We build pumping stations for waterworks and large buildings, and buy in their controls from several panel builders. We want one floor-standing control cabinet with variable frequency drives, for two pumps, to replace them.

1. Volume: 300 cabinets a year.
2. Pumps: two of 15 kW, up to 32 A each, running together from 380 V, 50 Hz, three phases. The cabinet holds the water pressure from a 4 to 20 mA sensor.
3. If a drive or the controller fails, either pump must still run from the mains. No pump may start by itself when an emergency stop or an overload is reset.
4. Surroundings: indoor plant rooms up to 40 °C, with dust and splashing water. IP54.
5. Space, with the door shut: 1.2 m along a wall, 850 mm out from the wall, 2.5 m high. Site cables rise from the floor; the supply cores are up to 35 mm².
6. Mass: at most 350 kg, lifted by crane.
7. Door: lockable by key, worked with one hand and at most 60 N. It opens at least 100° and takes a push of 100 N at its open edge.
8. An electrician at the open door must not be able to touch a live part (IPXXB), even with the main switch off. Wiring to IEC 60204-1.
9. Spares: our stores hold 22 mm control devices (IEC 60947-5-1) and gear for 35 mm rails (EN 60715).
10. Air filters, if any, are changed without opening the cabinet.
11. Cost: at most €1,200 for everything except bought electrical gear, and at most €30,000 for new tooling.
12. Maker: a control-panel firm with a sheet-metal, welding, coating and machine shop. It has regular suppliers of mouldings, castings, forgings, pressings, extrusions, springs, rubber, glass and catalogue parts.

## Design

## What 30 kW and a 40 °C room ask for

Two motors at 32 A make 64 A of supply. At about 4 % loss, 30 kW leaves 1.2 kW of heat inside. The drives are rated for 50 °C, so the air may warm by only 10 K.

- **Heat:** the walls shed 6.2 m² × 5.5 W/m²K × 10 K = 0.34 kW. Air must carry the other 0.86 kW: 860 / (1.1 × 1005 × 10) = 0.078 m³/s, or 280 m³/h.
- **Lifting:** if two of four eyes take 350 kg, each pulls 1.7 kN. An M12 eye to DIN 580 is good for 3.3 kN straight up.
- **Door edge:** 100 N acts far from the hinges, so whatever stops the door takes many times that.

## One cabinet, cooled by filtered air

| Choice | Taken | Weighed | Why it loses |
|---|---|---|---|
| Layout | one cabinet, 1000 wide | two of 600 | they fill the 1.2 m and double door, lock and main breaker |
| Cooling | filtered air | sealed box | 1.2 kW over 34 W/K is a rise of 35 K: 75 °C inside |
| Fans | three | two | at 150 m³/h each gives 84 Pa, about what the filters need |
| Body | welded skeleton, screwed panels | welded box | long visible seams to grind, and a dented side can't be changed |
| Door gasket | 6 wide | 12 wide | doubles the handle force, past 60 N |

Air enters low, through six filters in the door, and leaves by the roof. In the rear panel filters would be out of reach: between neighbours the arm has a gap of under 100 at the side, and 600 + 325 = 925 to go to the inner ones. At 100 m³/h each fan gives 150 × (1 − 100/340) = 106 Pa. I estimate the filters' resistance at 85 Pa. A 20 high curb rings the fan openings. The hood's skirt ends 8 below the curb's top, so splash has no straight way in.

## Keeping power, control and live supply apart

Most of the gear sits on one plate, 780 × 1760, wired on the bench. Power runs at the left and control at the right. The ducts stay 105 above and below each drive's body. The two line reactors stand on the floor.

Each pump has a breaker, reactor, drive and contactor, and beside them a bypass with its own breaker, contactor and overload relay. An interlock keeps mains off the drive's output. In Hand, relays start the bypass without the controller, and the contactor's own contact holds them. Whatever drops the contactor therefore ends the hold, and only the start button begins again.

The supply stays live with the main breaker off. Its terminals therefore stand on the left side rail, and its orange cable runs up the rear post, outside every duct. Yellow covers close the terminal screws. At the breaker a shroud slips over the wires from the front, so its slots, 12 wide and 37 deep, are open behind them and would let a 12 mm finger in. A slot guard, an angle 20 high on the plate, shuts them there: with a wire of 10, 37 − 20 − 10 = 7 stays open. The copper bars lie under a clear guard with walls down to the plate.

## A 1.93 m door that seals and opens with one hand

The gasket needs 12 kPa × 6 mm × 5.5 m = 400 N. One latch would leave most of the edge to bow, so four keepers stand 540 apart, and two rods on one rack work them. The keepers' ramps draw the door in 4 over a drop of 10. With friction, I estimate 290 N on the rods.

The pinion's pitch radius is 11.25, so the lever needs 3.3 N·m. A hand 100 out on the lever, raised 30°, has an arm of 87, which makes 38 N. A gasket 12 wide would need 76 N.

A welded frame of closed tube, 35 × 20 × 2, stiffens the door against twisting. A stay at its foot stops it at 120°. There the stay's line passes 102 from the hinge, so 100 N at the free edge pulls it with 100 × 984 / 102 = 965 N. Across its bush hole, 19.7 × 2.66 of steel carries that at 18 MPa.

## Tools only where the count pays for them

At 300 a year, sheet is laser cut and folded, with no press tools. The two vent mouldings are needed 1,800 times a year each, which justifies moulds.

| Pieces | Material | Process, and what it asks |
|---|---|---|
| Frame, panels, door, hood, plinth | steel DC01, 1.52 to 2.66 | laser, folded, powder coated; frame, plinth and door parts are welded first and threads masked |
| Corner plates, stay anchor | S235, 4.76 and 2.66 | laser, anchor folded; welded into the frame |
| Door stiffeners | S235 tube | sawn, drilled in a jig; access holes for the nuts |
| Mounting plate, its rails and hangers, gland plates, brackets, keeper shims | galvanised DX51D | laser, folded where needed; unpainted, so fixings conduct |
| Stay, track, rods, keepers | S235, 2.66 | laser, some folded, zinc plated |
| Hinge leaves | aluminium 6061-T6 | extruded, sawn, slotted |
| Handle seat, lever, lock case | aluminium 6061-T6 | milled from two sides, the lever from a third as well |
| Spindle, pinion, rack | 42CrMo4 | turned, milled or hobbed |
| Hinge pins, stay bushes | 11SMnPb30 | turned |
| Rod guides, earth spacers | brass C360 | turned |
| Lever spring | stainless 301 | coiled |
| Vent frames, louvres | ABS V0 | moulded without slides; drafted walls |
| Vent and gland gaskets; filters | foam; felt | one stroke of a rule die |
| Busbars, links, earth bar | copper ETP | sawn or bent, drilled, tin plated |
| Bar guard, slot guard | PC V0 | milled, bent hot |
| Legend plates | acrylic | laser |

Drives, breakers, contactors, controller, touchscreen, fans, door devices, rails, ducts and fasteners are bought.

## Order of assembly

1. Press in the clinch nuts; weld plinth, frame and door; coat them.
2. Bolt the frame to the plinth; fit eyes, gland plates, fans, hood, hinge leaves, keepers and the mounting plate's rails.
3. Build and wire the mounting plate flat on the bench.
4. Hoist the plate by its two hangers onto greased slides under the roof, push it home and bolt it. Wired, it weighs about 62 kg.
5. Fit reactors, floor ducts and supply terminals; lay the earths, feeders and supply cable.
6. Build the door, hang it, push each hinge leaf up until it bears, and set the gasket with keeper shims. Fit stay, loom and earth strap.
7. Screw on panels and plinth covers; test earth path and insulation; run a motor.

## Check against the brief

| Need | Verdict |
|---|---|
| 1. 300 a year | the processes suit it; the shop's hours for six cabinets a week aren't shown, and are to be worked out |
| 2. Two pumps at 32 A, pressure control | met on ratings only if the air inside stays within 50 °C, else larger drives are needed: 80 A main breaker, 40 A branches, drives good for 32 A at 50 °C and overload relays up to 32 A, both without reserve; control to be tested |
| 3. Mains running, no self-start | met in the circuit for Hand; in Auto the restart rests on the controller's program, to be tested |
| 4. 40 °C | to be tested, with all inlets in the door: 280 m³/h needed, about 300 expected |
| 4. IP54 | to be tested |
| 5. Space | met: 1005 wide over screw heads, 2200 high over the eyes, 335 + 302 + 100 = 737 from the wall, with 100 free behind the rear panel so that it sheds its heat |
| 5. Cables from the floor | met: glands in the floor, 35 mm² terminals; a five-core cable of that size is about 35 thick, too much for an M40 gland with its bore of 26, so the supply gland is M63, with a bore of 41 and an insert for thinner cables |
| 6. 350 kg | met on estimates: 240 kg overall, or 275 kg summed piece by piece; to be weighed |
| 6. Crane | met at the eyes with upright slings, 1.7 of 3.3 kN each; slanting slings and the welded corners are to be worked out |
| 7. Key, 60 N | key lock met; about 38 N by calculation, to be measured |
| 7. 100° | met: 120° |
| 7. 100 N at the edge | not shown beyond the stay itself: the lowest hinge leaf, the anchor and the track's screws are to be worked out, then the door is to be tested |
| 8. IPXXB | to be tested: against a 12 mm finger, gaps of at most 7 behind the main breaker's supply wires and 5.5 at the bar guard |
| 8. IEC 60204-1 | missed: that standard asks for a handle outside the door on the main breaker, and a lockable rotary one, on a shaft through the door, is still to be worked out; the tests are still to be done |
| 9. Spares | met: eighteen 22.5 holes, 35 × 7.5 rails |
| 10. Filters from outside | met at the door, which has all six inlet filters; open at the roof, until the buyer has accepted the steps and the lifting of the hood; the reach there is to be tested |
| 11. Cost | open, not costed; folding without press tools, and moulds for two pieces only, serve it. Prices for the parts, moulds, extrusion die and rule dies are needed before release |
| 12. Maker | the processes fit its shops and suppliers; who plates in zinc and tin is to be settled |

Weak spots, which stay open:

- **Gasket squeeze.** It is set at 32 %, but the door is held at two edges only. At the middle of its top and foot I estimate about 20 %, under my aim of 25 %. Stiffer rails or further keepers there must bring it up to that; then the first cabinet is sprayed there.
- **Roof filters.** They are 2.2 m up, and need eight screws undone. Both hands are busy up there, so the manual must forbid a ladder and ask for mobile steps with a railed platform, at extra cost. The buyer has yet to say whether he takes that, and whether lifting the hood counts as opening the cabinet.

The model below still lacks the breaker's outside handle, and can't be released without it. The breaker has a toggle and stands 430 behind the door. To be worked out are the rotary drive on its front, what carries so long a shaft, how the shaft finds the handle as the door swings shut, and whether the handle may bar the door when on, since the service key is for work with the door open.

design.py (build123d, millimetres) builds the pieces and their assembly, and ends with product, the parts list, where each made piece names the folder of its shop programs. Its other words: bodies: what moves as one, the first standing still; joins: how the copies of a body hold; joints: a tree, each at 0 in the pose drawn; stops: copies that meet at the end of a range; loops: pins that close a linkage; couples: gears, screws, belts and cables; followers: pushed along until they touch; springs: their two ends; order: each copy with the way it comes from, and how far; show: about six seconds of the product at work; along: threaded on before the wire is fixed; yearly: how many are made in a year; spec: the ratings, loads, sizes and flows of such a product; drives: what moves each axis; tools: tool points with their payload; harnesses: wires and cables with their ends, holds and runs, cut to length. Part 1 of 7:

FILE: design.py
"""Variable frequency drive control cabinet: two pumps of 15 kW, each with its own drive and a mains bypass."""
import math
from collections import Counter, defaultdict, namedtuple
from functools import cache

from build123d import *


# ---------------------------------------------------------------- main sizes
WIDTH, HEIGHT, PLINTH_H = 1000, 2150, 200
DEPTH = 600
FRONT = -DEPTH / 2
SKIN_T, FRAME_T, PLATE_T, HEAVY_T, LUG_T = 1.52, 1.9, 2.28, 2.66, 4.76  # sheet gauges; bends have one gauge of radius
CORNER_GAP, RELIEF = 0.2, 2
PANEL_R = 2.5  # inside radius of door, panels and hood, air bent on a die of 16
SIDES = (-1, 1)
LEFT, RIGHT, AHEAD, BACK, DOWN, UP = (-1, 0, 0), (1, 0, 0), (0, -1, 0), (0, 1, 0), (0, 0, -1), (0, 0, 1)
PITCH = {4: 0.7, 5: 0.8, 6: 1, 12: 1.75}
CLEAR = {4: 4.5, 5: 5.5, 6: 6.6, 12: 14}
CLINCH = {4: (5.4, 7.9, 2), 5: (6.4, 8.7, 2), 6: (8.7, 11, 4)}  # clinch nuts: hole, body, height
CLINCH_HOLE, CLINCH_SHANK = CLINCH[6][0], 0.9  # M6 nuts and standoffs
TAPPING_PILOT, TAPPING_CLEAR = 4.4, 6.6  # tapping screws of 5.5
SPRING_WASHER_T = 1.6
WELD_NUT_HOLE, WELD_NUT_COLLAR, WELD_NUT_H = 14.8, 1.4, 8.6  # DIN 929 M12: the hole that centres it, the height of its collar, and of its hexagon
LOCK_WASHER = {4: (4.3, 8, 0.5), 5: (5.3, 10, 0.6), 6: (6.4, 11, 0.7)}  # DIN 6798, pressed flat: bore, outside, thickness
COAT = 0.07  # powder, on each face
STUD_CLEAR, STUD_FLANGE = 7, 0.8  # the hole that passes the flange of an M5 weld stud, and that flange's height


def corners(x, y):
    return [(i * x, j * y) for j in SIDES for i in SIDES]


def row(count, pitch, middle=0):
    return [middle + (k - (count - 1) / 2) * pitch for k in range(count)]


def along_x(places):
    return [(x, 0) for x in places]


def along_y(places):
    return [(0, y) for y in places]


# door and panels
DOOR_W, DOOR_FOOT, PANEL_DEEP = 996, 220, 18
DOOR_H = HEIGHT - DOOR_FOOT
MID_Z = DOOR_FOOT + DOOR_H / 2
SIDE_W, SIDE_DEEP = 540, 14  # its flanges pass the cut corners of base and roof by 3
PANEL_GAP, PANEL_SPACER_D = 4, 18  # the spacers set the squeeze of the gaskets, 32 %
PANEL_HOLE, PANEL_HEAD_D = 9, 17  # the holes allow the welded frame 1.4 each way, and heads and sealing washers still cover them
GASKET_W, GASKET_T, GASKET_HALF_H = 12, 5.9, 942  # the strip of 6 without its liner
DOOR_GASKET_W = 6  # the door is held at two edges only, so its strip is narrow and runs close to hinges and keepers
PANEL_SCREW_Z = row(5, 450)

# plinth and sill
PLINTH_FLANGE = 70
PLINTH_Y = DEPTH / 2 - SKIN_T
COVER_SCREW_X = (-478, -278, 278, 478)
PLINTH_WINDOWS, PLINTH_WINDOW_H = ((-378, 150), (0, 500), (378, 150)), 120  # middle and width; for cables and anchors
SILL_X, SILL_Y, SILL_W, SILL_H = 476, 276, 50, 25
BOLT_X, BOLT_Y = 420, SILL_Y - SILL_W / 2

# frame
FRAME_X, FRAME_Y = (size / 2 - SKIN_T - PANEL_GAP for size in (WIDTH, DEPTH))
BASE_Z = PLINTH_H + SILL_H
FLOOR_Z = BASE_Z + FRAME_T
ROOF_Z = 2 * MID_Z - BASE_Z
CEILING_Z = ROOF_Z - FRAME_T
SKIRT, REAR_SKIRT, CORNER_CUT = 40, 50, 39
RECESS_W, RECESS_D, SEAL_W, RETURN_W = 54, 44, 44, 28
RECESS_X, RECESS_Y = FRAME_X - RECESS_W, FRAME_Y - RECESS_D
OPENING_X, OPENING_Y = RECESS_X - SEAL_W, RECESS_Y - SEAL_W
GASKET_IN, PANEL_SCREW_IN = 11, 28  # the panels' screws stand inside their gaskets, on sealing washers
EDGE_SCREW_X, EDGE_SCREW_Z = row(2, 275), GASKET_HALF_H + GASKET_IN - PANEL_SCREW_IN  # along the top and the foot of the rear panel
REAR_SCREWS = [*((i * (RECESS_X - PANEL_SCREW_IN), z) for i in SIDES for z in PANEL_SCREW_Z), *((x, j * EDGE_SCREW_Z) for j in SIDES for x in EDGE_SCREW_X)]
SEALING_WASHER_T, SEALING_SQUEEZE, PANEL_SCREW_L = 1, 0.2, 14
GRID_PITCH, GRID_COUNT, GRID_IN = 25, 71, 18  # rows of holes, DIN 43660
SIDE_RAIL_Z, SIDE_RAIL_H, RAIL_FLANGE = row(2, 700, MID_Z), 60, 25
SIDE_RAIL_X = FRAME_X - RETURN_W
FLOOR_RAIL_L, FLOOR_RAIL_W, FLOOR_RAIL_H, FLOOR_RAIL_FOOT = 920, 34, 20, 15
EYE_X, EYE_Y = 463, 265
SLIDE_X, SLIDE_Y, SLIDE_Z, SLIDE_W, SLIDE_L = 355, -40, 2096, 25, 500

# cable entry
ENTRY_X, ENTRY_Y, ENTRY_L, ENTRY_W, ENTRY_RIM = 155, 100, 240, 110, 22
ENTRY_SCREWS = [(x, y) for x in row(3, (ENTRY_L + ENTRY_RIM) / 2) for y in row(2, ENTRY_W + ENTRY_RIM)]
ENTRY_R, ENTRY_RIM_R, ENTRY_GASKET_T = 10, 5, 2.4
ENTRY_SPACER_D, ENTRY_SPACER_T = 12, 1.6  # washers in the gasket's holes take the screws' force, and leave the foam squeezed by a third
GLAND_PLATE_Z = FLOOR_Z + ENTRY_SPACER_T
POWER_GLANDS = ((-74, 63), (0, 32), (56, 32))  # place on the plate and thread, EN 62444; the supply's five cores of 35 mm2 make a cable about 35 thick
SIGNAL_GLANDS = tuple((x, 20) for x in row(3, 50, -25))

# roof fans, hood, light and door switch
FAN_X, FAN_Y, FAN_SIZE, FAN_H, FAN_BORE = row(3, 240), 120, 160, 60, 154  # of 1.2 kW lost, the walls shed 0.3 at 9 K, and 300 m3/h through the six mats the rest
FAN_HOLES, FAN_HUB, FAN_FLANGE, FAN_RPM = corners(70, 70), 70, 5, 2600
FAN_GUARD_T, FAN_SCREW_L = 1.6, 70
HOOD_SKIRT, STANDOFF_L, HOOD_EAVES = 30, 40, 30  # the skirt stands so far outside the curb, and ends 8 under its top
HOOD_H = STUD_FLANGE + STANDOFF_L
CURB_SIZE, CURB_H = (760, 190), 20
FILTER_T, FILTER_H, FILTER_R = 10, STANDOFF_L + 3, 1
FILTER_X, FILTER_Y = ((size + FILTER_T) / 2 for size in CURB_SIZE)
HOOD_L, HOOD_W = (round(size + 2 * (HOOD_EAVES + SKIN_T)) for size in CURB_SIZE)
FILTER_L, END_FILTER_L, FILTER_Z = CURB_SIZE[0], CURB_SIZE[1] + 2 * HOOD_EAVES + 2, ROOF_Z + HOOD_H / 2  # the end strips are pinched between the skirts
STANDOFF_FLATS, HOOD_THREAD = 10, 15
STANDOFF_X, STANDOFF_Y = (middle + (FILTER_T + STANDOFF_FLATS) / 2 for middle in (FILTER_X, FILTER_Y))  # the standoffs keep the filter strips against the curb
HOOD_POSTS = [*((x, y) for x in row(3, 330) for y in row(2, 2 * STANDOFF_Y)), *along_x(row(2, 2 * STANDOFF_X))]
LIGHT_Y, LIGHT_L, LIGHT_W, LIGHT_STUD_X, LIGHT_FOOT = -200, 400, 32, row(2, 430), 1.5
SWITCH_GRID_Z = row(2, GRID_PITCH, MID_Z + 34.5 * GRID_PITCH)
SWITCH_Z, SWITCH_Y, SWITCH_SIZE, SWITCH_HOLES, SWITCH_STROKE = sum(SWITCH_GRID_Z) / 2, -240, 30, row(2, 20), 4
SWITCH_X, SWITCH_BACK = -OPENING_X + PLATE_T, 35
SWITCH_TERMINALS = [(y, SWITCH_SIZE / 2 + z) for y, z in corners(5, 5)]
FAN_SOCKET, LIGHT_SOCKET = (-45, -FAN_SIZE / 2, FAN_H - 20), (-165, LIGHT_W / 2, -13)  # the middles of their mouths
PLUG_PITCH, FINE_PLUG_PITCH = 5.08, 3.81  # pluggable terminals
SADDLE_H, ROOF_RUN_X, ROOF_RUN_Y = 7, SLIDE_X - 18, -75  # the roof's harness comes forward between fan and slide, and crosses between fans and light

# hinges and keepers
LATCH_Z = row(4, 540)
HINGE_X, HINGE_Y, HINGE_PIN, HINGE_PLAY = 486, -288, 6, 0.2
LEAF_H, LEAF_FOOT, LEAF_SCREW_Y, LEAF_SCREW_Z, LEAF_BOLT_L = 50, 30, 19, row(2, 28), 16
LEAF_WALL, LEAF_T, LEAF_R, KNUCKLE_D = RECESS_X - HINGE_X, 8, 2, 12  # the stay's pull bends the lowest leaf with 26 N m
THRUST_T, LUG_PLAY, LEAF_TRAVEL = 1.6, 3, 5  # each leaf is pushed up in its slots until it bears its share of the door
LUG_Z = (-LEAF_H / 2 - LUG_PLAY - HEAVY_T, LEAF_H / 2 + THRUST_T)
CLIP_Z = LUG_Z[0] - 1
PIN_SHOULDER, PIN_TIP, PIN_HEAD_D, PIN_HEAD_H, PIN_GROOVE_D, PIN_GROOVE_W, PIN_CHAMFER = LUG_Z[1] + HEAVY_T, CLIP_Z - 3, 10, 3, 5, 0.75, 0.5
TO_FLANGE, TO_SKIN, TO_TIP = DOOR_W / 2 - SKIN_T - HINGE_X, HINGE_Y - FRONT - SKIN_T, FRONT + PANEL_DEEP - HINGE_Y
DOOR_SWING = 120  # the stay stops the door before its flange can lever on the leaves
KEEPER_X, KEEPER_HOOK_X, KEEPER_FOOT, SHIM_T = -460, -474, 10, 0.46

# swing handle
HANDLE_X, HANDLE_Z = -480, 1196
SEAT_W, SEAT_TOP, SEAT_FOOT, SEAT_H, SEAT_FLOOR = 32, 63, -133, 17, 3
HUB_R, LEVER_W, LEVER_L, LEVER_T, PIVOT_H = 14, 19, 123, 12, 18
COWL_ROOT, COWL_CREST, COWL_TIP, COWL_EDGE, SEAT_R = 12.5, 32, 8, 3, 4
HUB_ROOM, HUB_GAP, LEVER_EDGE, TROUGH_W, TROUGH_L, TROUGH_R = 2 * HUB_R + 3, -HUB_R / 2, 2, LEVER_W + 1, LEVER_L + 1, 3.5
LEVER_BACK, LEVER_FACE = PIVOT_H - LEVER_T / 2, PIVOT_H + LEVER_T / 2
LEVER_SWING, HANDLE_TURN, KEY_TURN = 30, 90, 90
TROUGH_LEAD = 1.5  # the lock stops the lever over its trough, and this chamfer leads it in
# its works, sized for 150 N on the lever, 13 N m
SPINDLE_D, SPINDLE_PLAY, SPINDLE_FLATS, COLLAR_D, COLLAR_TOP = 10, 0.05, 7, 22, 6.5
FORK_W, FORK_T, FORK_SLOT, FORK_ROOT, PIVOT_D, PIVOT_L = 14, 8, 7, 14, 3, 24
PIVOT_PLAY, SPINDLE_CHAMFER, SPINDLE_THREAD, SPINDLE_DRILL = 0.2, 0.5, 8.5, 10.5
HEEL = Plane.XY.rotated((LEVER_SWING, 0, 0)).offset(COLLAR_TOP - PIVOT_H)  # the flat by which the raised lever lies on the collar
SPRING_WIRE, SPRING_R, SPRING_COILS, SPRING_LEGS = 1, 2.5, 5.25, (12, 8)
SPRING_X, SPRING_PRELOAD = SPRING_COILS * SPRING_WIRE / 2, 50
SPRING_HOLE, SPRING_HOLE_END = SPRING_WIRE + 0.1, PIVOT_H - SPRING_LEGS[1] - 1
FORK_POCKET, SPRING_POCKET, POCKET_R = ((0, 2), (FORK_W + 0.2, 16), FORK_T / 2 + 0.5), ((0, -7.5), (FORK_SLOT + 1, 15), SPRING_R + SPRING_WIRE / 2), 2  # place, size, floor
KEY_Y, KEY_D, KEY_PITCH, KEY_CATCH, KEY_PLAY, KEY_ROOM, KEY_SLOT = -108, 12, 1, 9, 0.2, 20, (5, 17)
CASE_SCREW_Y, SEAT_SCREW_Y, CASE_T, CASE_EDGE, CASE_RIM, CASE_STOP, CASE_GROOVE = row(2, 56), -80, 6, -14, 3, 6, 11
SEAT_SCREWS, SEAT_THREAD, SEAT_DRILL = along_y((*CASE_SCREW_Y, SEAT_SCREW_Y)), 7.6, 9.2
MODULE, TEETH, GEAR_T, BACKLASH = 1.25, 18, 8, 0.1
WAVE_GAP, HANDLE_WAVE = 0.7, (10.5, 20, 0.3, 1.3)  # a wave washer's fitted height; bore, outside, strip and free height of this one, which presses with 55 N
PITCH_R = MODULE * TEETH / 2
GEAR_IN = CASE_T + WAVE_GAP + 2 * COAT
ROD_IN = GEAR_IN + GEAR_T
ROD_LIFT = math.radians(HANDLE_TURN) * PITCH_R
ROD_X, ROD_W, ROD_START, ROD_SLOT, RACK_L, RACK_SCREW_Z = -458, 16, 12, 29, 80, (20, 33)
RACK_ROOM = MID_Z - HANDLE_Z - RACK_L / 2, MID_Z - HANDLE_Z + RACK_L / 2 + ROD_LIFT
RACK_LINE, RACK_GAPS = HANDLE_X + PITCH_R - ROD_X, [HANDLE_Z - MID_Z + k * math.pi * MODULE for k in range(-8, 4)]
RACK_HOLES = along_y(i * z for i in SIDES for z in RACK_SCREW_Z)
CASE_BACK, CASE_H = ROD_X + ROD_W / 2 - HANDLE_X + 0.1, ROD_IN - 0.5
SPINDLE_SHOULDER, SPINDLE_END = -SKIN_T - GEAR_IN, -SKIN_T - ROD_IN + 0.2
TONGUE_L, TONGUE_H = 19, 12
GUIDE_D, GUIDE_NECK, GUIDE_BORE, GUIDE_RECESS, GUIDE_PLAY, GUIDE_WASHER_T = 20, 8, 5.2, 1.2, 0.3, 1.2
GUIDE_SHOULDER, GUIDE_H = ROD_IN - GUIDE_PLAY / 2, ROD_IN + HEAVY_T + GUIDE_PLAY / 2

# vents
VENT_SIZE, VENT_H = 150, 9
VENT_PLACES = [(x, z) for z in row(2, 180, 465) for x in row(3, 170)]  # all in the door, since no arm reaches behind a cabinet between neighbours
SLATS, SLAT_PITCH, SLAT_L, SLAT_EDGE, SLAT_RISE, SLAT_BACK = 12, 10.7, 136, 2.6, 5, 3
VENT_CUT, VENT_BOX, VENT_FLANGE, VENT_WALL, VENT_DEEP, VENT_DRAFT = 125, 124.6, 145.4, 2, 8, 1  # the flange locates the louvre's skirt within 0.15
VENT_ROOT_R, CHEEK_T, CHEEK_DRAFT, SHUT_OFF = 0.8, 1.5, 0.1, 1.2
SLAT_FEET = row(SLATS, SLAT_PITCH, -(SLAT_PITCH + SLAT_EDGE + SLAT_RISE) / 2)
# their gaskets, catches and mats
VENT_GASKET, VENT_GASKET_R, VENT_GASKET_T, VENT_SEAL = (143, 131), 3, 1.5, 1  # outside and inside; the barbs hold it squeezed to VENT_SEAL
VENT_FLOOR, VENT_RIB_W, BARB, BARB_W, BARB_R, BARB_Z = VENT_WALL - VENT_DEEP, 1.5, 0.6, 12, 0.3, -VENT_SEAL - SKIN_T - 2 * COAT
BARB_SLOT = (2, 30)
BARB_SLOTS = corners(VENT_CUT / 2 + BARB, 41)
ARM_X, ARM_Y, ARM_T, ARM_CATCH, ARM_TIP, ARM_BARB = 9, -SLAT_FEET[1], 1.6, VENT_SEAL - VENT_DEEP, -12, 0.5
ARM_SLOPE, FINGER_NOTCH = 45, (24, 5)  # the catches slope, so that about 12 N at the notch free the louvre, or a straight pull of 30 N
LEDGE_Y = ARM_Y + 0.5
GRILLE = (3, 13)  # columns and rows; its slots are under 8 high, for which ISO 13857 asks 20 to what is hot or live
VENT_WINDOW = [(2 * LEDGE_Y + VENT_RIB_W) / count - VENT_RIB_W for count in GRILLE]
GRILLE_X, GRILLE_Y = (row(count, size + VENT_RIB_W) for count, size in zip(GRILLE, VENT_WINDOW))
VENT_KEY, VENT_KEY_OUT = 18, 3
VENT_KEY_PITCH = 2 * (LEDGE_Y - VENT_KEY_OUT) + VENT_KEY
VENT_KEYS = [(-ARM_X - 1, y) for y in row(2, VENT_KEY_PITCH)]
ARM_ROOTS, ARM_FACE = (VENT_H, SLAT_BACK), [(LEDGE_Y + out, ARM_CATCH - out / math.tan(math.radians(ARM_SLOPE))) for out in (-BARB_R, ARM_BARB)]
MAT_SIZE, MAT_R, MAT_NOTCH, MAT_BACK = 119, 2, (BARB_W + 2, 4.5), VENT_SEAL + VENT_FLOOR

# screen and door devices
SCREEN_Z, SCREEN_BEZEL, SCREEN_FOIL, SCREEN_GLASS, SCREEN_H = 1675, (274, 193), (254, 174), (223, 125), 6
SCREEN_CUT, SCREEN_DEEP, SCREEN_CLAMP_IN = (261, 180), 38, 12
SCREEN_GASKET, SCREEN_GASKET_W, SCREEN_GASKET_T, SCREEN_GROOVE = (271, 190), 4, 2, 1.4
SCREEN_CLAMPS = corners(80, SCREEN_CUT[1] / 2 + 5)
SCREEN_SUPPLY, SCREEN_DATA = ((x, (1 - SCREEN_CUT[1]) / 2, -30) for x in row(2, 80))  # the sockets in its underside
COLUMN_X, UPPER_Z, LOWER_Z = row(8, 80), 1490, 1410
UPPER, LOWER = ([(x, z) for x in COLUMN_X] for z in (UPPER_Z, LOWER_Z))
STOP_AT, BUZZER_AT, KEY_SWITCH_AT = (COLUMN_X[6], 1722), (COLUMN_X[6], 1640), LOWER[7]
GREEN_LAMPS, YELLOW_LAMPS, WHITE_LAMP = [UPPER[k] for k in (0, 1, 4, 5)], [UPPER[2], UPPER[6]], UPPER[7]
LAMPS = [*GREEN_LAMPS, *YELLOW_LAMPS, WHITE_LAMP]
BUTTONS = {"start button": LOWER[1], "stop button": LOWER[2], "reset button": UPPER[3], "mute button": LOWER[6]}
SELECTOR_STEP = 45
SELECTORS = {"mode selector": (LOWER[0], -1), "pump 1 selector": (LOWER[3], 1), "duty selector": (LOWER[4], 0), "pump 2 selector": (LOWER[5], 1)}  # place, steps to the left
SWITCHES = [*BUTTONS.values(), *(at for at, _ in SELECTORS.values()), KEY_SWITCH_AT]
DEVICES = [*LAMPS, *SWITCHES, BUZZER_AT, STOP_AT]
DEVICE_HOLE, DEVICE_NOTCH, DEVICE_OVER_NOTCH, DEVICE_THREAD = 22.5, 3.2, 24.1, 22  # IEC 60947-5-1, 22 mm
BEZEL_D, BEZEL_H, CAP_D, BARREL_L, DEVICE_L = 28.7, 7.4, 22.4, 16, 43.6
BUTTON_STROKE, STOP_STROKE = 4, 5
LAMP_LEADS, SWITCH_LEADS = tuple(along_x(row(2, 10))), tuple(corners(5, 3.5))  # their terminals
LEGEND_W, LEGEND_H, LEGEND_T, LEGEND_DROP, STOP_LEGEND_DROP = 45, 20, 1.5, 25, 32
LEGEND_RING, DEVICE_OUT = 28, LEGEND_T + SEALING_WASHER_T - SEALING_SQUEEZE  # each plate is stuck to the door, and the device seals on it

# inside of the door
STILE_X, STIFFENER_W, STIFFENER_H, DOOR_RAIL_Z = 370, 35, 20, (294, 1240, 2000)
STILE_L, STILE_Z = DOOR_RAIL_Z[-1] - DOOR_RAIL_Z[0] + STIFFENER_W, (DOOR_RAIL_Z[0] + DOOR_RAIL_Z[-1]) / 2
STIFFENER_T, STIFFENER_R, NUT_ACCESS = 2, 3, 16  # tube 35 x 20 x 2, EN 10305-5; the hole that passes a stud's nut and its socket
STILE_STUDS, STILE_HOLE_IN, STILE_BRACKET = row(4, 540), 12, 110
STILE_HOLES = [z for i in SIDES for z in row(2, GRID_PITCH, i * STILE_BRACKET)]  # they take the loom's bracket, whichever way round a stile is welded in
DOOR_RAIL_L, DOOR_RAIL_STUDS = 2 * STILE_X - STIFFENER_W, row(3, 295)
DOOR_DUCT_W, DOOR_DUCT_H, DOOR_DUCT_Z, DOOR_RISER_X, DOOR_RISER_TOP = 25, 40, (1350, 1545), 325, 1760
DUCT_GAP = 1.5  # room for the lips of the risers' covers
DOOR_DUCT_L = 2 * (DOOR_RISER_X - DUCT_GAP) - DOOR_DUCT_W
DOOR_MODULE_AT, MODULE_DIN_L, MODULE_DIN_SCREWS = (250, DOOR_RAIL_Z[1]), 170, row(2, 150)
DRAWINGS_AT, DRAWINGS_SIZE = (0, 800), (230, 255, 20)

# the door's loom and earth strap hang in loops from brackets, which hold them so far from the hinges that they pass the post's corner at every angle
HARNESS_D, STRAP_D, CLIP_T, CLIP_W = 16, 6, 2, 12
BRACKET_W, BRACKET_TOE, BRACKET_HEEL, BRACKET_TIP, POST_REACH, DOOR_REACH = 45, 10, 20, 7, 60, 140
POST_BRACKET_IN, POST_BRACKET_Z = 22, row(2, -10 * GRID_PITCH, MID_Z - 22 * GRID_PITCH)  # between the post's other holes, and so far back that the screws' heads clear the door's stile
SIDE_CLIP_Y, LOOM_PILLAR_AT = row(2, 4 * GRID_PITCH, -GRID_PITCH), (244, 1085)

STAY_X, STAY_Y, STAY_Z, STAY_L, STAY_W = 260, -225, 275, 420, 32
ANCHOR_L, ANCHOR_W, ANCHOR_OFF = 72, 60, 22
BUSH_D, BUSH_HEAD_D, BUSH_HEAD_H, BUSH_PLAY, BUSH_CHAMFER, FRICTION_T = 12, 24, 2.5, 0.3, 0.3, 2.5
BUSH_L, STAY_WAVE = 2 * FRICTION_T + HEAVY_T + WAVE_GAP, (13, 24, 0.4, 1.4)  # its wave washers press with 95 N, which the door's edge feels as 10 N
TRACK_X, TRACK_L, TRACK_W, TRACK_TOP, TRACK_IN, TRACK_OVER, TRACK_SCREWS = 75, 530, 34, 12, 20, 5, row(3, 250)
TRACK_Y, TRACK_Z = FRONT + SKIN_T + STIFFENER_H + TRACK_IN, STAY_Z + HEAVY_T + FRICTION_T
DOOR_RAIL_HOLES = sorted({i * (middle + x) for i in SIDES for middle, screws in ((TRACK_X, TRACK_SCREWS), (DOOR_MODULE_AT[0], MODULE_DIN_SCREWS)) for x in screws})  # all rails are alike, either way round


def stay_at(swing):
    """With the door open so far: where the stay's end stands along the track, and the stay's angle to the cabinet's front."""
    pivot = Vector(HINGE_X, HINGE_Y) + Vector(STAY_X - HINGE_X, STAY_Y - HINGE_Y).rotate(Axis.Z, -swing)
    slant = math.asin((pivot.Y - TRACK_Y) / STAY_L)
    return pivot.X - STAY_L * math.cos(slant), swing + math.degrees(slant)


(RUNNER_SHUT, STAY_SHUT), (RUNNER_OPEN, _) = stay_at(0), stay_at(DOOR_SWING)

# earth studs
EARTH_STUD_L, EARTH_SEAT_D, EARTH_SEAT_H = 14, 14, 2  # the wide flange is left bare, and seats the lug
DOOR_EARTH_AT, PANEL_EARTH_Z, GLAND_EARTH_X = (250, 560), 420, -55
RAIL_EARTH_AT = (-100, SIDE_RAIL_Z[0] - 15)  # for the door, on the side rail behind the hinges
FLOOR_EARTHS = ((-430, 150, 0), (430, 150, 0), (-200, 245, 90), (200, 200, -90))  # place and turn: for left, right, rear, earth bar

# mounting plate
PLATE_W, PLATE_H, PLATE_FLANGE = 780, 1760, 20
PLATE_Y = OPENING_Y - FRAME_T - PLATE_T
PLATE_RAIL_Z, PLATE_RAIL_H, PLATE_SCREW_X = row(3, 34 * GRID_PITCH, MID_Z), 80, row(4, 200)
PLATE_RAIL_HOLES = corners(FRAME_X - GRID_IN, GRID_PITCH)
PLATE_HOLE, PLATE_BOLT_L = 9, 12  # wide, so that the bolts find their nuts while the plate hangs on its slides
HANGER_X, HANGER_H, HANGER_REACH, HANGER_LIP = PLATE_W / 2 - 3, 94, (10, 85), 22  # the wired plate weighs 62 kg; its centre of mass, 32 before its face, lies under the lips
HANGER_FOOT, HANGER_STUDS = (30, 60), [(-15, z) for z in row(2, 35, -64)]
LIFTING_HOLE, LIFTING_AT = 22, (-45, 60)  # the hooks of a spreader are still before the roof when the slides have taken the weight
DUCT_W, DUCT_H, DUCT_WALL, DUCT_SLOT, DUCT_PITCH, RISER_W, RISER_X = 40, 60, 1.5, 10, 20, 60, 352
SLOT_FOOT, COVER_LIP = 10, 5
DUCT_L = 2 * (RISER_X - DUCT_GAP) - RISER_W
DUCT_Z = FIELD_DUCT, MOTOR_DUCT, BRANCH_DUCT = 580, 840, 1360
HALF_COVER_L = 320  # the covers under the drives' cables are in halves, which lift and slide out
SHORT_DUCT_Z, SHORT_DUCT_L = (1760, 1970), 484
STUB_DUCT_Z, STUB_DUCT_L, STUB_DUCT_SCREWS = 1570, 141, row(2, 100)  # under the roof's terminals
DUCT_WIDTHS = {z: RISER_W if z == BRANCH_DUCT else DUCT_W for z in (*DUCT_Z, *SHORT_DUCT_Z, STUB_DUCT_Z)}
SHORT_DUCT_X, STUB_DUCT_X = ((DUCT_L - length) / 2 for length in (SHORT_DUCT_L, STUB_DUCT_L))
RISER_Z, RISER_L = (FIELD_DUCT + SHORT_DUCT_Z[-1]) / 2, SHORT_DUCT_Z[-1] - FIELD_DUCT + DUCT_W
POWER_RISER_L = 1000
POWER_RISER_Z = BRANCH_DUCT + (RISER_W - POWER_RISER_L) / 2
DUCT_SCREWS, SHORT_DUCT_SCREWS, RISER_SCREWS, POWER_RISER_SCREWS = row(3, 275), row(3, 200), row(4, 400), row(3, 400)
FLOOR_DUCT_X, FLOOR_DUCT_Y, SIDE_DUCT_X, SIDE_DUCT_L = -10, -2, -RISER_X, 150  # on the floor, from the power riser to the reactors
FLOOR_DUCT_L, SIDE_DUCT_Y = 2 * (FLOOR_DUCT_X - SIDE_DUCT_X - DUCT_GAP) - RISER_W, FLOOR_DUCT_Y + (SIDE_DUCT_L - DUCT_W) / 2
DIN_W, DIN_H, DIN_T, DIN_CROWN, DIN_HOOK = 35, 7.5, 1, 27, 0.7  # EN 60715, 35 x 7.5
DIN_Z = TERMINAL_ROW, CONTACTOR_ROW, BRANCH_ROW = 490, 740, 1465
DIN_L, DIN_SCREWS = 630, row(4, 200)
CONTROL_ROW, CONTROL_DIN_X, CONTROL_DIN_L, CONTROL_DIN_SCREWS = 1865, 10, 330, row(3, 150)
MODULE_RAILS = PLATE_MODULE_AT, RELAY_RAIL_AT = (230, 1270), (230, 935)
ROOF_RAIL_AT, ROOF_DIN_L, ROOF_DIN_SCREWS = (246, 1665), 120, row(2, 100)  # where the roof's harness meets the plate's wiring
MODULE_SOCKET, MODULE_JACKS = (53, 11), row(2, 61.1)  # D-sub, shell 5, IEC 60807-3

# gear on the plate and the floor: power at the left, control at the right
MAIN_X, MAIN_Z, MAIN_H, MAIN_POLE, MAIN_PAD, MAIN_FOOT = -235, 1810, 150, 30, 24, 34
MAIN_HOLES, MAIN_TERMINAL, TOGGLE_PIVOT, TOGGLE_SWING = corners(15, 55), 66, 50, 40
MAIN_W, MAIN_D, MAIN_THREAD = 92, 62, 12
SHROUD_SPAN, SHROUD_T, SHROUD_SCREWS, TRIP_TERMINALS = (44, 114), 2, corners(39, 50), [(y, 15) for y in row(2, 7)]
SLOT_GUARD_Z, SLOT_GUARD_H, SLOT_GUARD_FOOT, SLOT_GUARD_SCREWS = MAIN_Z + SHROUD_SPAN[1] + 1, 20, 16, [(x, 10) for x in row(2, MAIN_POLE)]
BUS_Z, BUS_W, BAR_T, BUS_H, BUS_END, INSULATOR_X = row(3, -50, 1640), 20, 3, 50, 12, (-298, 150)
BUS_SPAN = INSULATOR_X[0] - BUS_END, INSULATOR_X[1] + BUS_END
LINK_W, LINK_TIP, LINK_STEP, LINK_REACH = 15, 8, 22, [z - MAIN_Z + MAIN_TERMINAL for z in BUS_Z]
BUS_FACE = BUS_H + BAR_T
LINK_X = row(3, MAIN_POLE, MAIN_X)
POLE = 18
*BRANCH_X, FUSE_X = row(5, 57, -51)  # drive 1, bypass 1, drive 2, bypass 2; control
TAPS = [(x, z) for middle in (*BRANCH_X, FUSE_X) for x, z in zip(row(3, POLE, middle), BUS_Z)]
FEEDS = list(zip(LINK_X, BUS_Z))  # where the links meet the bars
RING_T, RING_L = 1.5, 24
LINE_RING_AXIS, MAIN_RING_AXIS, RING_AXIS, SMALL_RING_AXIS = 6.5, 4.5, 4, 2.5  # the barrels of ring lugs for 35, 16, 10 and 1.5 mm2
PILLAR_Z, PILLAR_H, GUARD_T = row(2, 156, BUS_Z[1]), 80, 2
GUARD_X, GUARD_L, GUARD_H, GUARD_GAP, GUARD_NOTCH, GUARD_LAP = sum(BUS_SPAN) / 2, 496, 223, 1, 33, 3
GUARD_Z = MAIN_Z - (MAIN_H + GUARD_H) / 2 - GUARD_GAP
PILLARS = [(x, z) for x in INSULATOR_X for z in PILLAR_Z]
DRIVE_X, DRIVE_Z, DRIVE_W, DRIVE_H, DRIVE_D = (-200, 0), 1095, 180, 300, 187
DRIVE_HOLES, DRIVE_FOOT, DRIVE_BODY_H, DRIVE_SINK = corners(80, 142), 2, 260, 75
DRIVE_FAN, DRIVE_FAN_H, DRIVE_FAN_OUT, DRIVE_FAN_X = 60, 25, 36, row(2, 76)
DRIVE_POLES, DRIVE_SIGNALS, DRIVE_LEVEL = row(4, POLE, -47), row(9, FINE_PLUG_PITCH, 36), 90  # earth and R S T above; run, torque off, ready and speed below
MOTOR_CABLE_D, DRIVE_OUTLET = 18, DRIVE_POLES[0]
DRIVE_OUTPUTS = row(3, 10, DRIVE_OUTLET)
MOTOR_CABLE_OUT, MOTOR_CLIP_UP = PILLAR_H + CLIP_T + MOTOR_CABLE_D / 2, 35  # a clip on a pillar holds the cable above each duct that it crosses
REACTOR_X, REACTOR_Y, REACTOR_FEET, REACTOR_FOOT, REACTOR_LEG, REACTOR_H = (20, 220), -115, (120, 110), 3, 60, 145
REACTOR_Z = FLOOR_Z + FLOOR_RAIL_H
REACTOR_HOLES = corners(REACTOR_FEET[0] / 2, REACTOR_FEET[1] / 2)
REACTOR_POLES, REACTOR_BLOCK, REACTOR_ENTRY = row(6, 20), 36, 12
REACTOR_STUD, REACTOR_STUD_TOP = (10, 54), 14
TRANSFORMER_X, TRANSFORMER_HOLES, TRANSFORMER_FOOT, TRANSFORMER_HALF, TRANSFORMER_LEVEL = 250, corners(52, 56), 2, 58, 16
TRANSFORMER_POLES = row(3, 12)
MONITOR_X, SUPPLY_X, THERMOSTAT_X = -133, 60, row(2, 34, 130)  # one thermostat starts the fans at 35 C, the other gives alarm at 50 C, the drives' limit
*CONTROL_BREAKER_X, SECONDARY_X = row(4, 37, -47)
ARRESTER_X, ARRESTER_EARTH_AT, RELAY_X, LOW_RELAY_X = -250, (-277, 1572), row(8, 24, 205), row(6, 24, RELAY_RAIL_AT[0])
RELAYS = [*((x, BRANCH_ROW) for x in RELAY_X), *((x, RELAY_RAIL_AT[1]) for x in LOW_RELAY_X)]
CONTACTOR_W, INTERLOCK_W, AUXILIARY_W, OVERLOAD_DROP, STARTER_X = 45, 15, 12, 72.5, sum(DRIVE_X) / 2 + DRIVE_OUTLET  # the two pumps' contactors mirror each other, bypass inward
AUXILIARY_X, INTERLOCK_X = (row(2, pitch, STARTER_X) for pitch in (AUXILIARY_W, 2 * (AUXILIARY_W + CONTACTOR_W) + INTERLOCK_W))
CONTACTOR_X = [x for i, middle in zip(SIDES, INTERLOCK_X) for x in row(2, -i * (CONTACTOR_W + INTERLOCK_W), middle)]  # in the order of the branches
CONTROLLER_X, ANALOGUE_X, SAFETY_X = 112, 223, 269
SUPPLY_TERMINAL_W, MOTOR_TERMINAL_W, SIGNAL_TERMINAL_W, FUSE_TERMINAL_W, COMMONING_W, END_STOP_W = 16, 10.2, 5.2, 6.2, 20, 9.5
MOTOR_TERMINAL_X = [row(3, MOTOR_TERMINAL_W, x) for x in CONTACTOR_X[::2]]
MOTOR_CROSSINGS = [*((x + DRIVE_OUTLET, MOTOR_DUCT) for x in DRIVE_X), *((x, FIELD_DUCT) for x in CONTACTOR_X[::2])]
CABLE_PILLARS = [*((x + i * MOTOR_CABLE_D, z + MOTOR_CLIP_UP) for i, (x, z) in zip(2 * SIDES, MOTOR_CROSSINGS)), LOOM_PILLAR_AT]
SIGNAL_TERMINAL_X = row(24, SIGNAL_TERMINAL_W, 105)
SENSOR_TERMINAL_X, *FUSE_TERMINAL_X = row(3, FUSE_TERMINAL_W, SIGNAL_TERMINAL_X[0] - (SIGNAL_TERMINAL_W + 3 * FUSE_TERMINAL_W) / 2)
DISTRIBUTOR_X = 245
COMMONING_X = row(3, COMMONING_W, STUB_DUCT_X)  # earth, neutral, and the fans' live; 24 V at their left, the light's live at their right
DOOR_TERMINAL_X, LOW_FUSE_X = row(2, FUSE_TERMINAL_W, COMMONING_X[0] - COMMONING_W / 2 - FUSE_TERMINAL_W)
LIGHT_TERMINAL_X = COMMONING_X[-1] + (COMMONING_W + SIGNAL_TERMINAL_W) / 2
EARTH_X, EARTH_Z, EARTH_L, EARTH_W, EARTH_T = 128, 415, 440, 25, 8  # beside the motor cables' way, and lower than the signal terminals' entries
SPACER_D, EARTH_H, SPACER_CHAMFER = 16, 6, 0.5
EARTH_SPACER_X, EARTH_SCREW_X = row(2, 416, EARTH_X), row(15, 26, EARTH_X)
EARTH_RUN, MAINS_LANE_X = EARTH_Z - 62, RISER_X + 17  # where the earth wires run along the plate, and where the small ones come down
EARTH_SADDLES = [*((x, EARTH_RUN, 0) for x in row(2, 130, -195)), (MAINS_LANE_X, 450, 90)]  # place and turn

# the supply stays live with the main breaker off, so it keeps off the plate: its terminals stand on the left side rail, its cable runs up the rear post
SUPPLY_RAIL_Y, SUPPLY_RAIL_L, SUPPLY_RAIL_SCREWS = 3 * GRID_PITCH, 120, row(2, 4 * GRID_PITCH)
SUPPLY_TERMINAL_X = row(5, SUPPLY_TERMINAL_W)  # from the front: L1, L2, L3, N, PE
SUPPLY_CABLE_D, SUPPLY_CLIP_Z, SUPPLY_CABLE_END = 24, row(4, 8 * GRID_PITCH, MID_Z + 14 * GRID_PITCH), (-330, 1975, 40)
SUPPLY_WINDOW_Z = 920  # where its neutral and earth enter the power riser

# Units on the rails: width, height, depth at the terminals, height and depth of the nose; then the terminals: count, pitch, depth, bore
UNITS = {
    "branch breaker": ((54, 81, 50, 45, 74), (3, POLE, 25, 7)),
    "control breaker": ((36, 81, 50, 45, 74), (2, POLE, 25, 7)),
    "fuse holder": ((54, 81, 44, 45, 64), (3, POLE, 25, 7)),
    "surge arrester": ((72, 90, 46, 45, 50), (4, POLE, 25, 7)),
    "phase monitor": ((22.5, 90, 60, 45, 78), (3, 6, 35, 3.5)),
    "power supply": ((40, 125, 112, 90, 120), (3, 10, 45, 3.5)),
    "thermostat": ((33, 60, 36, 40, 43), (2, 10, 22, 3.5)),
    "relay socket": ((23, 76, 32, 30, 33), (4, 5.5, 22, 3)),
    "contactor": ((CONTACTOR_W, 85, 68, 45, 92), (3, 13, 45, 7)),
    "interlock": ((INTERLOCK_W, 60, 60, 40, 70), (2, 7, 20, 3)),
    "auxiliary block": ((AUXILIARY_W, 72, 60, 40, 70), (2, 6, 20, 3)),
    "controller": ((175, 100, 62, 66, 81), (34, 5, 45, 4)),
    "analogue module": ((45, 100, 62, 66, 81), (6, 6, 45, 4)),
    "safety relay": ((45, 99, 85, 60, 114), (8, 5, 45, 3)),
    "supply terminal": ((SUPPLY_TERMINAL_W, 60, 58, 16, 66), (1, 0, 30, 10)),
    "motor terminal": ((MOTOR_TERMINAL_W, 60, 54, 14, 58), (1, 0, 24, 7)),
    "signal terminal": ((SIGNAL_TERMINAL_W, 48, 42, 14, 47), (1, 0, 24, 3)),
    "fuse terminal": ((FUSE_TERMINAL_W, 58, 42, 34, 70), (1, 0, 24, 3)),
    "sensor terminal": ((FUSE_TERMINAL_W, 58, 42, 14, 55), (1, 0, 24, 4)),
    "commoning block": ((COMMONING_W, 48, 42, 14, 47), (4, 5, 24, 3)),
    "end stop": ((END_STOP_W, 46, 28, 20, 35), (0, 0, 0, 0)),
    "harness module": ((130, 70, 42, 14, 44), (25, 5, 22, 4)),
    "distributor": ((130, 60, 42, 14, 47), (24, 5, 22, 3)),
}
ENTRY_DEEP, SECOND_LEVEL, TWIN_LEVEL, COIL_LEVEL, SENSOR_LEVELS = 6, 32, 44, 20, row(3, -8, 24)
COIL_X, TRIP_X = row(2, 13), row(2, 37)  # terminals of a coil, or of an overload relay's breaking contact; and of the making contact of either
# What stands between two end stops: the rail, then the first and the last unit with their places
RAIL_GROUPS = [
    *((TERMINAL_ROW, ("motor terminal", xs[0]), ("motor terminal", xs[-1])) for xs in MOTOR_TERMINAL_X),
    (TERMINAL_ROW, ("sensor terminal", SENSOR_TERMINAL_X), ("signal terminal", SIGNAL_TERMINAL_X[-1])),
    (CONTACTOR_ROW, ("contactor", min(CONTACTOR_X)), ("contactor", max(CONTACTOR_X))),
    (CONTACTOR_ROW, ("controller", CONTROLLER_X), ("safety relay", SAFETY_X)),
    (RELAY_RAIL_AT[1], ("relay socket", LOW_RELAY_X[0]), ("relay socket", LOW_RELAY_X[-1])),
    (BRANCH_ROW, ("surge arrester", ARRESTER_X), ("surge arrester", ARRESTER_X)),
    (BRANCH_ROW, ("branch breaker", BRANCH_X[0]), ("fuse holder", FUSE_X)),
    (BRANCH_ROW, ("relay socket", RELAY_X[0]), ("relay socket", RELAY_X[-1])),
    (CONTROL_ROW, ("phase monitor", MONITOR_X), ("thermostat", THERMOSTAT_X[-1])),
    (ROOF_RAIL_AT[1], ("sensor terminal", DOOR_TERMINAL_X), ("signal terminal", LIGHT_TERMINAL_X)),
]
END_STOPS = [(x + i * (UNITS[kind][0][0] + END_STOP_W) / 2, z) for z, *ends in RAIL_GROUPS for i, (kind, x) in zip(SIDES, ends)]


# ---------------------------------------------------------------- common features
def block(x0, x1, y0, y1, z0, z1, mode=Mode.ADD):
    with Locations(((x0 + x1) / 2, (y0 + y1) / 2, (z0 + z1) / 2)):
        Box(abs(x1 - x0), abs(y1 - y0), abs(z1 - z0), mode=mode)


def prism(sketch, start, end, plane=Plane.XY, mode=Mode.ADD, taper=0):
    """Extrudes a sketch along the plane's normal, from start to end."""
    extrude(plane.offset(start) * sketch, abs(end - start), dir=plane.z_dir * math.copysign(1, end - start), taper=taper, mode=mode)


def outline(points, radius=0):
    with BuildSketch() as s:
        Polygon(*points, align=None)
        if radius:
            fillet(s.vertices(), radius)
    return s.sketch


def pads(width, height, start, end, at=((0, 0),), radius=0, plane=Plane.XY, mode=Mode.ADD):
    with BuildSketch() as s:
        with Locations(*at):
            if radius:
                RectangleRounded(width, height, radius)
            else:
                Rectangle(width, height)
    prism(s.sketch, start, end, plane, mode)


def pockets(*sizes, **words):
    pads(*sizes, **words, mode=Mode.SUBTRACT)


def bosses(d, start, end, at=((0, 0),), plane=Plane.XY, mode=Mode.ADD):
    with BuildSketch() as s:
        with Locations(*at):
            Circle(d / 2)
    prism(s.sketch, start, end, plane, mode)


def holes(*sizes, **words):
    bosses(*sizes, **words, mode=Mode.SUBTRACT)


def slots(length, width, start, end, at, angle=0, plane=Plane.XY):
    with BuildSketch() as s:
        with Locations(*at):
            SlotOverall(length, width, rotation=angle)
    prism(s.sketch, start, end, plane, Mode.SUBTRACT)


def hexagon(flats, start, end, mode=Mode.ADD):
    with BuildSketch() as s:
        RegularPolygon(flats / 2, 6, major_radius=False)
    prism(s.sketch, start, end, mode=mode)


def turned(profile, mode=Mode.ADD):
    """Revolves (radius, z) about z."""
    revolve(Plane.XZ * outline(profile), Axis.Z, mode=mode)


def drafted(size, radius, start, end, draft, mode=Mode.ADD):
    """A rounded square that narrows from start to end."""
    less = abs(end - start) * math.tan(math.radians(draft))
    faces = []
    for z, off in ((start, 0), (end, less)):
        with BuildSketch(Plane.XY.offset(z)) as s:
            RectangleRounded(size - 2 * off, size - 2 * off, radius - off)
        faces.append(s.sketch.face())
    loft(faces, ruled=True, mode=mode)


def folded(points, t, radius=None):
    """Section of a folded sheet: the points run along one face, and the metal lies to their left."""
    near, radius = [Vector(p) for p in points], radius or t
    ways = [(b - a).normalized() for a, b in zip(near, near[1:])]
    lefts = [Vector(-w.Y, w.X) for w in (ways[0], *ways, ways[-1])]
    far = [p + (a + b) * (t / (1 + a.dot(b))) for p, a, b in zip(near, lefts, lefts[1:])]
    with BuildSketch() as s:
        Polygon(*near, *far[::-1], align=None)
        for k in range(1, len(near) - 1):
            outside, inside = (near[k], far[k]) if ways[k - 1].cross(ways[k]).Z > 0 else (far[k], near[k])
            fillet(s.vertices().sort_by_distance(inside)[0], radius)
            fillet(s.vertices().sort_by_distance(outside)[0], radius + t)
    return s.sketch

def u_section(width, depth, t, radius=None):
    return folded([(width / 2, -depth), (width / 2, 0), (-width / 2, 0), (-width / 2, -depth)], t, radius)


def channel(length, width, depth, t, ears=0):
    """A channel along x, its web's face on z = 0 and its flanges down; the web runs on past the flanges by ears."""
    prism(u_section(width, depth, t), -length / 2 + ears, length / 2 - ears, Plane.YZ)
    if ears:
        pads(length, width - 5 * t, -t, 0)


def tray(length, width, depth, t):
    """A panel with four flanges down from z = 0; in steel its corners are welded and ground."""
    bend = PANEL_R + t
    notch = bend + t / 2
    for plane, across, along in ((Plane.XZ, length, width), (Plane.YZ, width, length)):
        prism(u_section(across, depth, t, PANEL_R), bend - along / 2, along / 2 - bend, plane)
        reach = along / 2 - t - CORNER_GAP
        pads(t, depth - notch, -reach, reach, [(u, -(depth + notch) / 2) for u in row(2, across - t)], plane=plane)


def from_middle(places):
    """Places (x, height) on the door or the mounting plate, taken from its middle."""
    return [(x, z - MID_Z) for x, z in places]


# ---------------------------------------------------------------- plinth
@cache
def make_plinth_beam():
    with BuildPart() as p:
        channel(WIDTH - 2 * HEAVY_T, PLINTH_H, PLINTH_FLANGE, HEAVY_T)
        for x, width in PLINTH_WINDOWS:
            pockets(width, PLINTH_WINDOW_H, -HEAVY_T, 0, [(x, 0)], radius=10)
        holes(CLINCH_HOLE, -HEAVY_T, 0, along_x(COVER_SCREW_X))
        # frame bolts above, M12 floor anchors below
        holes(CLEAR[12], -PLINTH_H / 2, PLINTH_H / 2, [(i * BOLT_X, BOLT_Y - PLINTH_Y) for i in SIDES], Plane.XZ)
    return p.part


@cache
def make_plinth_end():
    with BuildPart() as p:
        channel(2 * PLINTH_Y, PLINTH_H, PLINTH_FLANGE, HEAVY_T, ears=PLINTH_FLANGE)
    return p.part


@cache
def make_plinth_cover():
    with BuildPart() as p:
        pads(WIDTH - 2, PLINTH_H - 2, 0, SKIN_T, radius=2)
        holes(CLEAR[6], 0, SKIN_T, along_x(COVER_SCREW_X))
    return p.part


# ---------------------------------------------------------------- frame
@cache
def make_sill():
    with BuildPart() as p:
        channel(2 * SILL_X, SILL_W, SILL_H, HEAVY_T)
        holes(WELD_NUT_HOLE, -HEAVY_T, 0, along_x(row(2, 2 * BOLT_X)))
    return p.part


@cache
def make_side_sill():
    with BuildPart() as p:
        channel(2 * (SILL_Y - SILL_W), SILL_W, SILL_H, HEAVY_T)
    return p.part


def frame_tray():
    """Base or roof: its skirts stand between the posts and locate them, its cut corners let the door's flange swing in."""
    prism(folded([(FRAME_Y, -REAR_SKIRT), (FRAME_Y, 0), (-FRAME_Y, 0), (-FRAME_Y, -SKIRT)], FRAME_T), -OPENING_X, OPENING_X, Plane.YZ)
    holes(CLINCH_HOLE, -FRAME_Y, FRAME_T - FRAME_Y, [(x, MID_Z + EDGE_SCREW_Z - ROOF_Z) for x in EDGE_SCREW_X], Plane.XZ)
    prism(u_section(2 * FRAME_X, SKIRT, FRAME_T), -OPENING_Y, OPENING_Y, Plane.XZ)
    deep = 2.5 * FRAME_T
    ear = [(OPENING_X, OPENING_Y), (FRAME_X - deep, OPENING_Y), (FRAME_X - deep, OPENING_Y + RELIEF), (FRAME_X, OPENING_Y + RELIEF),
           (FRAME_X, FRAME_Y - CORNER_CUT), (FRAME_X - CORNER_CUT, FRAME_Y),
           (OPENING_X + RELIEF, FRAME_Y), (OPENING_X + RELIEF, FRAME_Y - deep), (OPENING_X, FRAME_Y - deep)]
    for i, j in corners(1, 1):
        prism(outline([(i * x, j * y) for x, y in ear]), -FRAME_T, 0)


def make_base():  # lies skirts up, turned over about y
    with BuildPart() as p:
        frame_tray()
        for i in SIDES:
            pockets(ENTRY_L, ENTRY_W, -FRAME_T, 0, [(i * ENTRY_X, ENTRY_Y)], radius=ENTRY_R)
            holes(TAPPING_PILOT, -FRAME_T, 0, [(i * ENTRY_X + x, ENTRY_Y + y) for x, y in ENTRY_SCREWS])
    return p.part


def make_roof():
    with BuildPart() as p:
        frame_tray()
        holes(FAN_BORE, -FRAME_T, 0, [(x, FAN_Y) for x in FAN_X])
        holes(CLEAR[4], -FRAME_T, 0, [(fan + x, FAN_Y + y) for fan in FAN_X for x, y in FAN_HOLES])
        holes(CLEAR[12], -FRAME_T, 0, corners(EYE_X, EYE_Y))
    return p.part


def post():
    """A corner post, drawn at the front right with the frame's corner as origin: two seal faces, a recess between them, two pierced returns."""
    x, y, half = -RECESS_W - SEAL_W, RECESS_D + SEAL_W, CEILING_Z - MID_Z
    prism(folded([(x, RETURN_W), (x, 0), (-RECESS_W, 0), (-RECESS_W, RECESS_D), (0, RECESS_D), (0, y), (-RETURN_W, y)], FRAME_T), -half, half)
    grid = row(GRID_COUNT, GRID_PITCH)
    holes(TAPPING_PILOT, x, x + FRAME_T, [(GRID_IN, z) for z in grid], Plane.YZ)
    holes(TAPPING_PILOT, -y, -y + FRAME_T, [(-GRID_IN, z) for z in grid], Plane.XZ)
    holes(CLINCH_HOLE, -FRAME_T, 0, [(RECESS_D + PANEL_SCREW_IN, z) for z in PANEL_SCREW_Z], Plane.YZ)


def make_hinge_post():
    with BuildPart() as p:
        post()
        holes(CLINCH_HOLE, -RECESS_W - FRAME_T, -RECESS_W, [(FRAME_Y + HINGE_Y + LEAF_SCREW_Y, z + dz) for z in LATCH_Z for dz in LEAF_SCREW_Z], Plane.YZ)
        holes(TAPPING_PILOT, -RECESS_W - SEAL_W, -RECESS_W - SEAL_W + FRAME_T, [(POST_BRACKET_IN, z - MID_Z) for at in POST_BRACKET_Z for z in row(2, GRID_PITCH, at)], Plane.YZ)
    return p.part


def make_lock_post():  # stands the other way up, at the left
    with BuildPart() as p:
        post()
        holes(CLINCH_HOLE, -RECESS_D - FRAME_T, -RECESS_D, [(-KEEPER_X - FRAME_X, z + dz) for z in LATCH_Z for dz in LEAF_SCREW_Z], Plane.XZ)
    return p.part


@cache
def make_rear_post():
    with BuildPart() as p:
        post()
        holes(CLINCH_HOLE, -FRAME_T, 0, [(-RECESS_W - PANEL_SCREW_IN, z) for z in PANEL_SCREW_Z], Plane.XZ)
    return p.part


@cache
def make_corner_plate():  # leads an eye's pull into the post
    with BuildPart() as p:
        nip = 2 * FRAME_T
        prism(outline([(-RECESS_W, 0), (-CORNER_CUT, 0), (0, CORNER_CUT), (0, RECESS_D), (nip - RECESS_W, RECESS_D), (-RECESS_W, RECESS_D - nip)]), -LUG_T / 2, LUG_T / 2)
        holes(WELD_NUT_HOLE, -LUG_T / 2, LUG_T / 2, [(EYE_X - FRAME_X, FRAME_Y - EYE_Y)])
    return p.part


@cache
def make_side_rail():
    with BuildPart() as p:
        channel(2 * OPENING_Y, SIDE_RAIL_H, RAIL_FLANGE, FRAME_T)
        holes(TAPPING_PILOT, -FRAME_T, 0, along_x(row(15, GRID_PITCH)))
    return p.part


@cache
def make_floor_rail():  # a hat section that stiffens the floor and carries the reactors
    with BuildPart() as p:
        half = [(FLOOR_RAIL_W / 2 + FLOOR_RAIL_FOOT, FRAME_T), (FLOOR_RAIL_W / 2, FRAME_T), (FLOOR_RAIL_W / 2, FLOOR_RAIL_H)]
        prism(folded(half + [(-y, z) for y, z in half[::-1]], FRAME_T), -FLOOR_RAIL_L / 2, FLOOR_RAIL_L / 2, Plane.YZ)
        holes(CLINCH_HOLE, 0, FLOOR_RAIL_H, along_x(x for middle in REACTOR_X for x in row(2, REACTOR_FEET[0], middle)))
    return p.part


@cache
def make_plate_slide():  # an angle under the roof: the mounting plate is pushed in along two, and hangs on them while it is bolted
    with BuildPart() as p:
        prism(folded([(0, CEILING_Z - SLIDE_Z), (0, -HEAVY_T), (SLIDE_W, -HEAVY_T)], HEAVY_T), *row(2, SLIDE_L), Plane.XZ)
    return p.part


# ---------------------------------------------------------------- panels
@cache
def make_side_panel():
    with BuildPart() as p:
        tray(SIDE_W, DOOR_H, SIDE_DEEP, SKIN_T)
        holes(PANEL_HOLE, -SKIN_T, 0, [(i * (RECESS_Y - PANEL_SCREW_IN), z) for i in SIDES for z in PANEL_SCREW_Z])
    return p.part
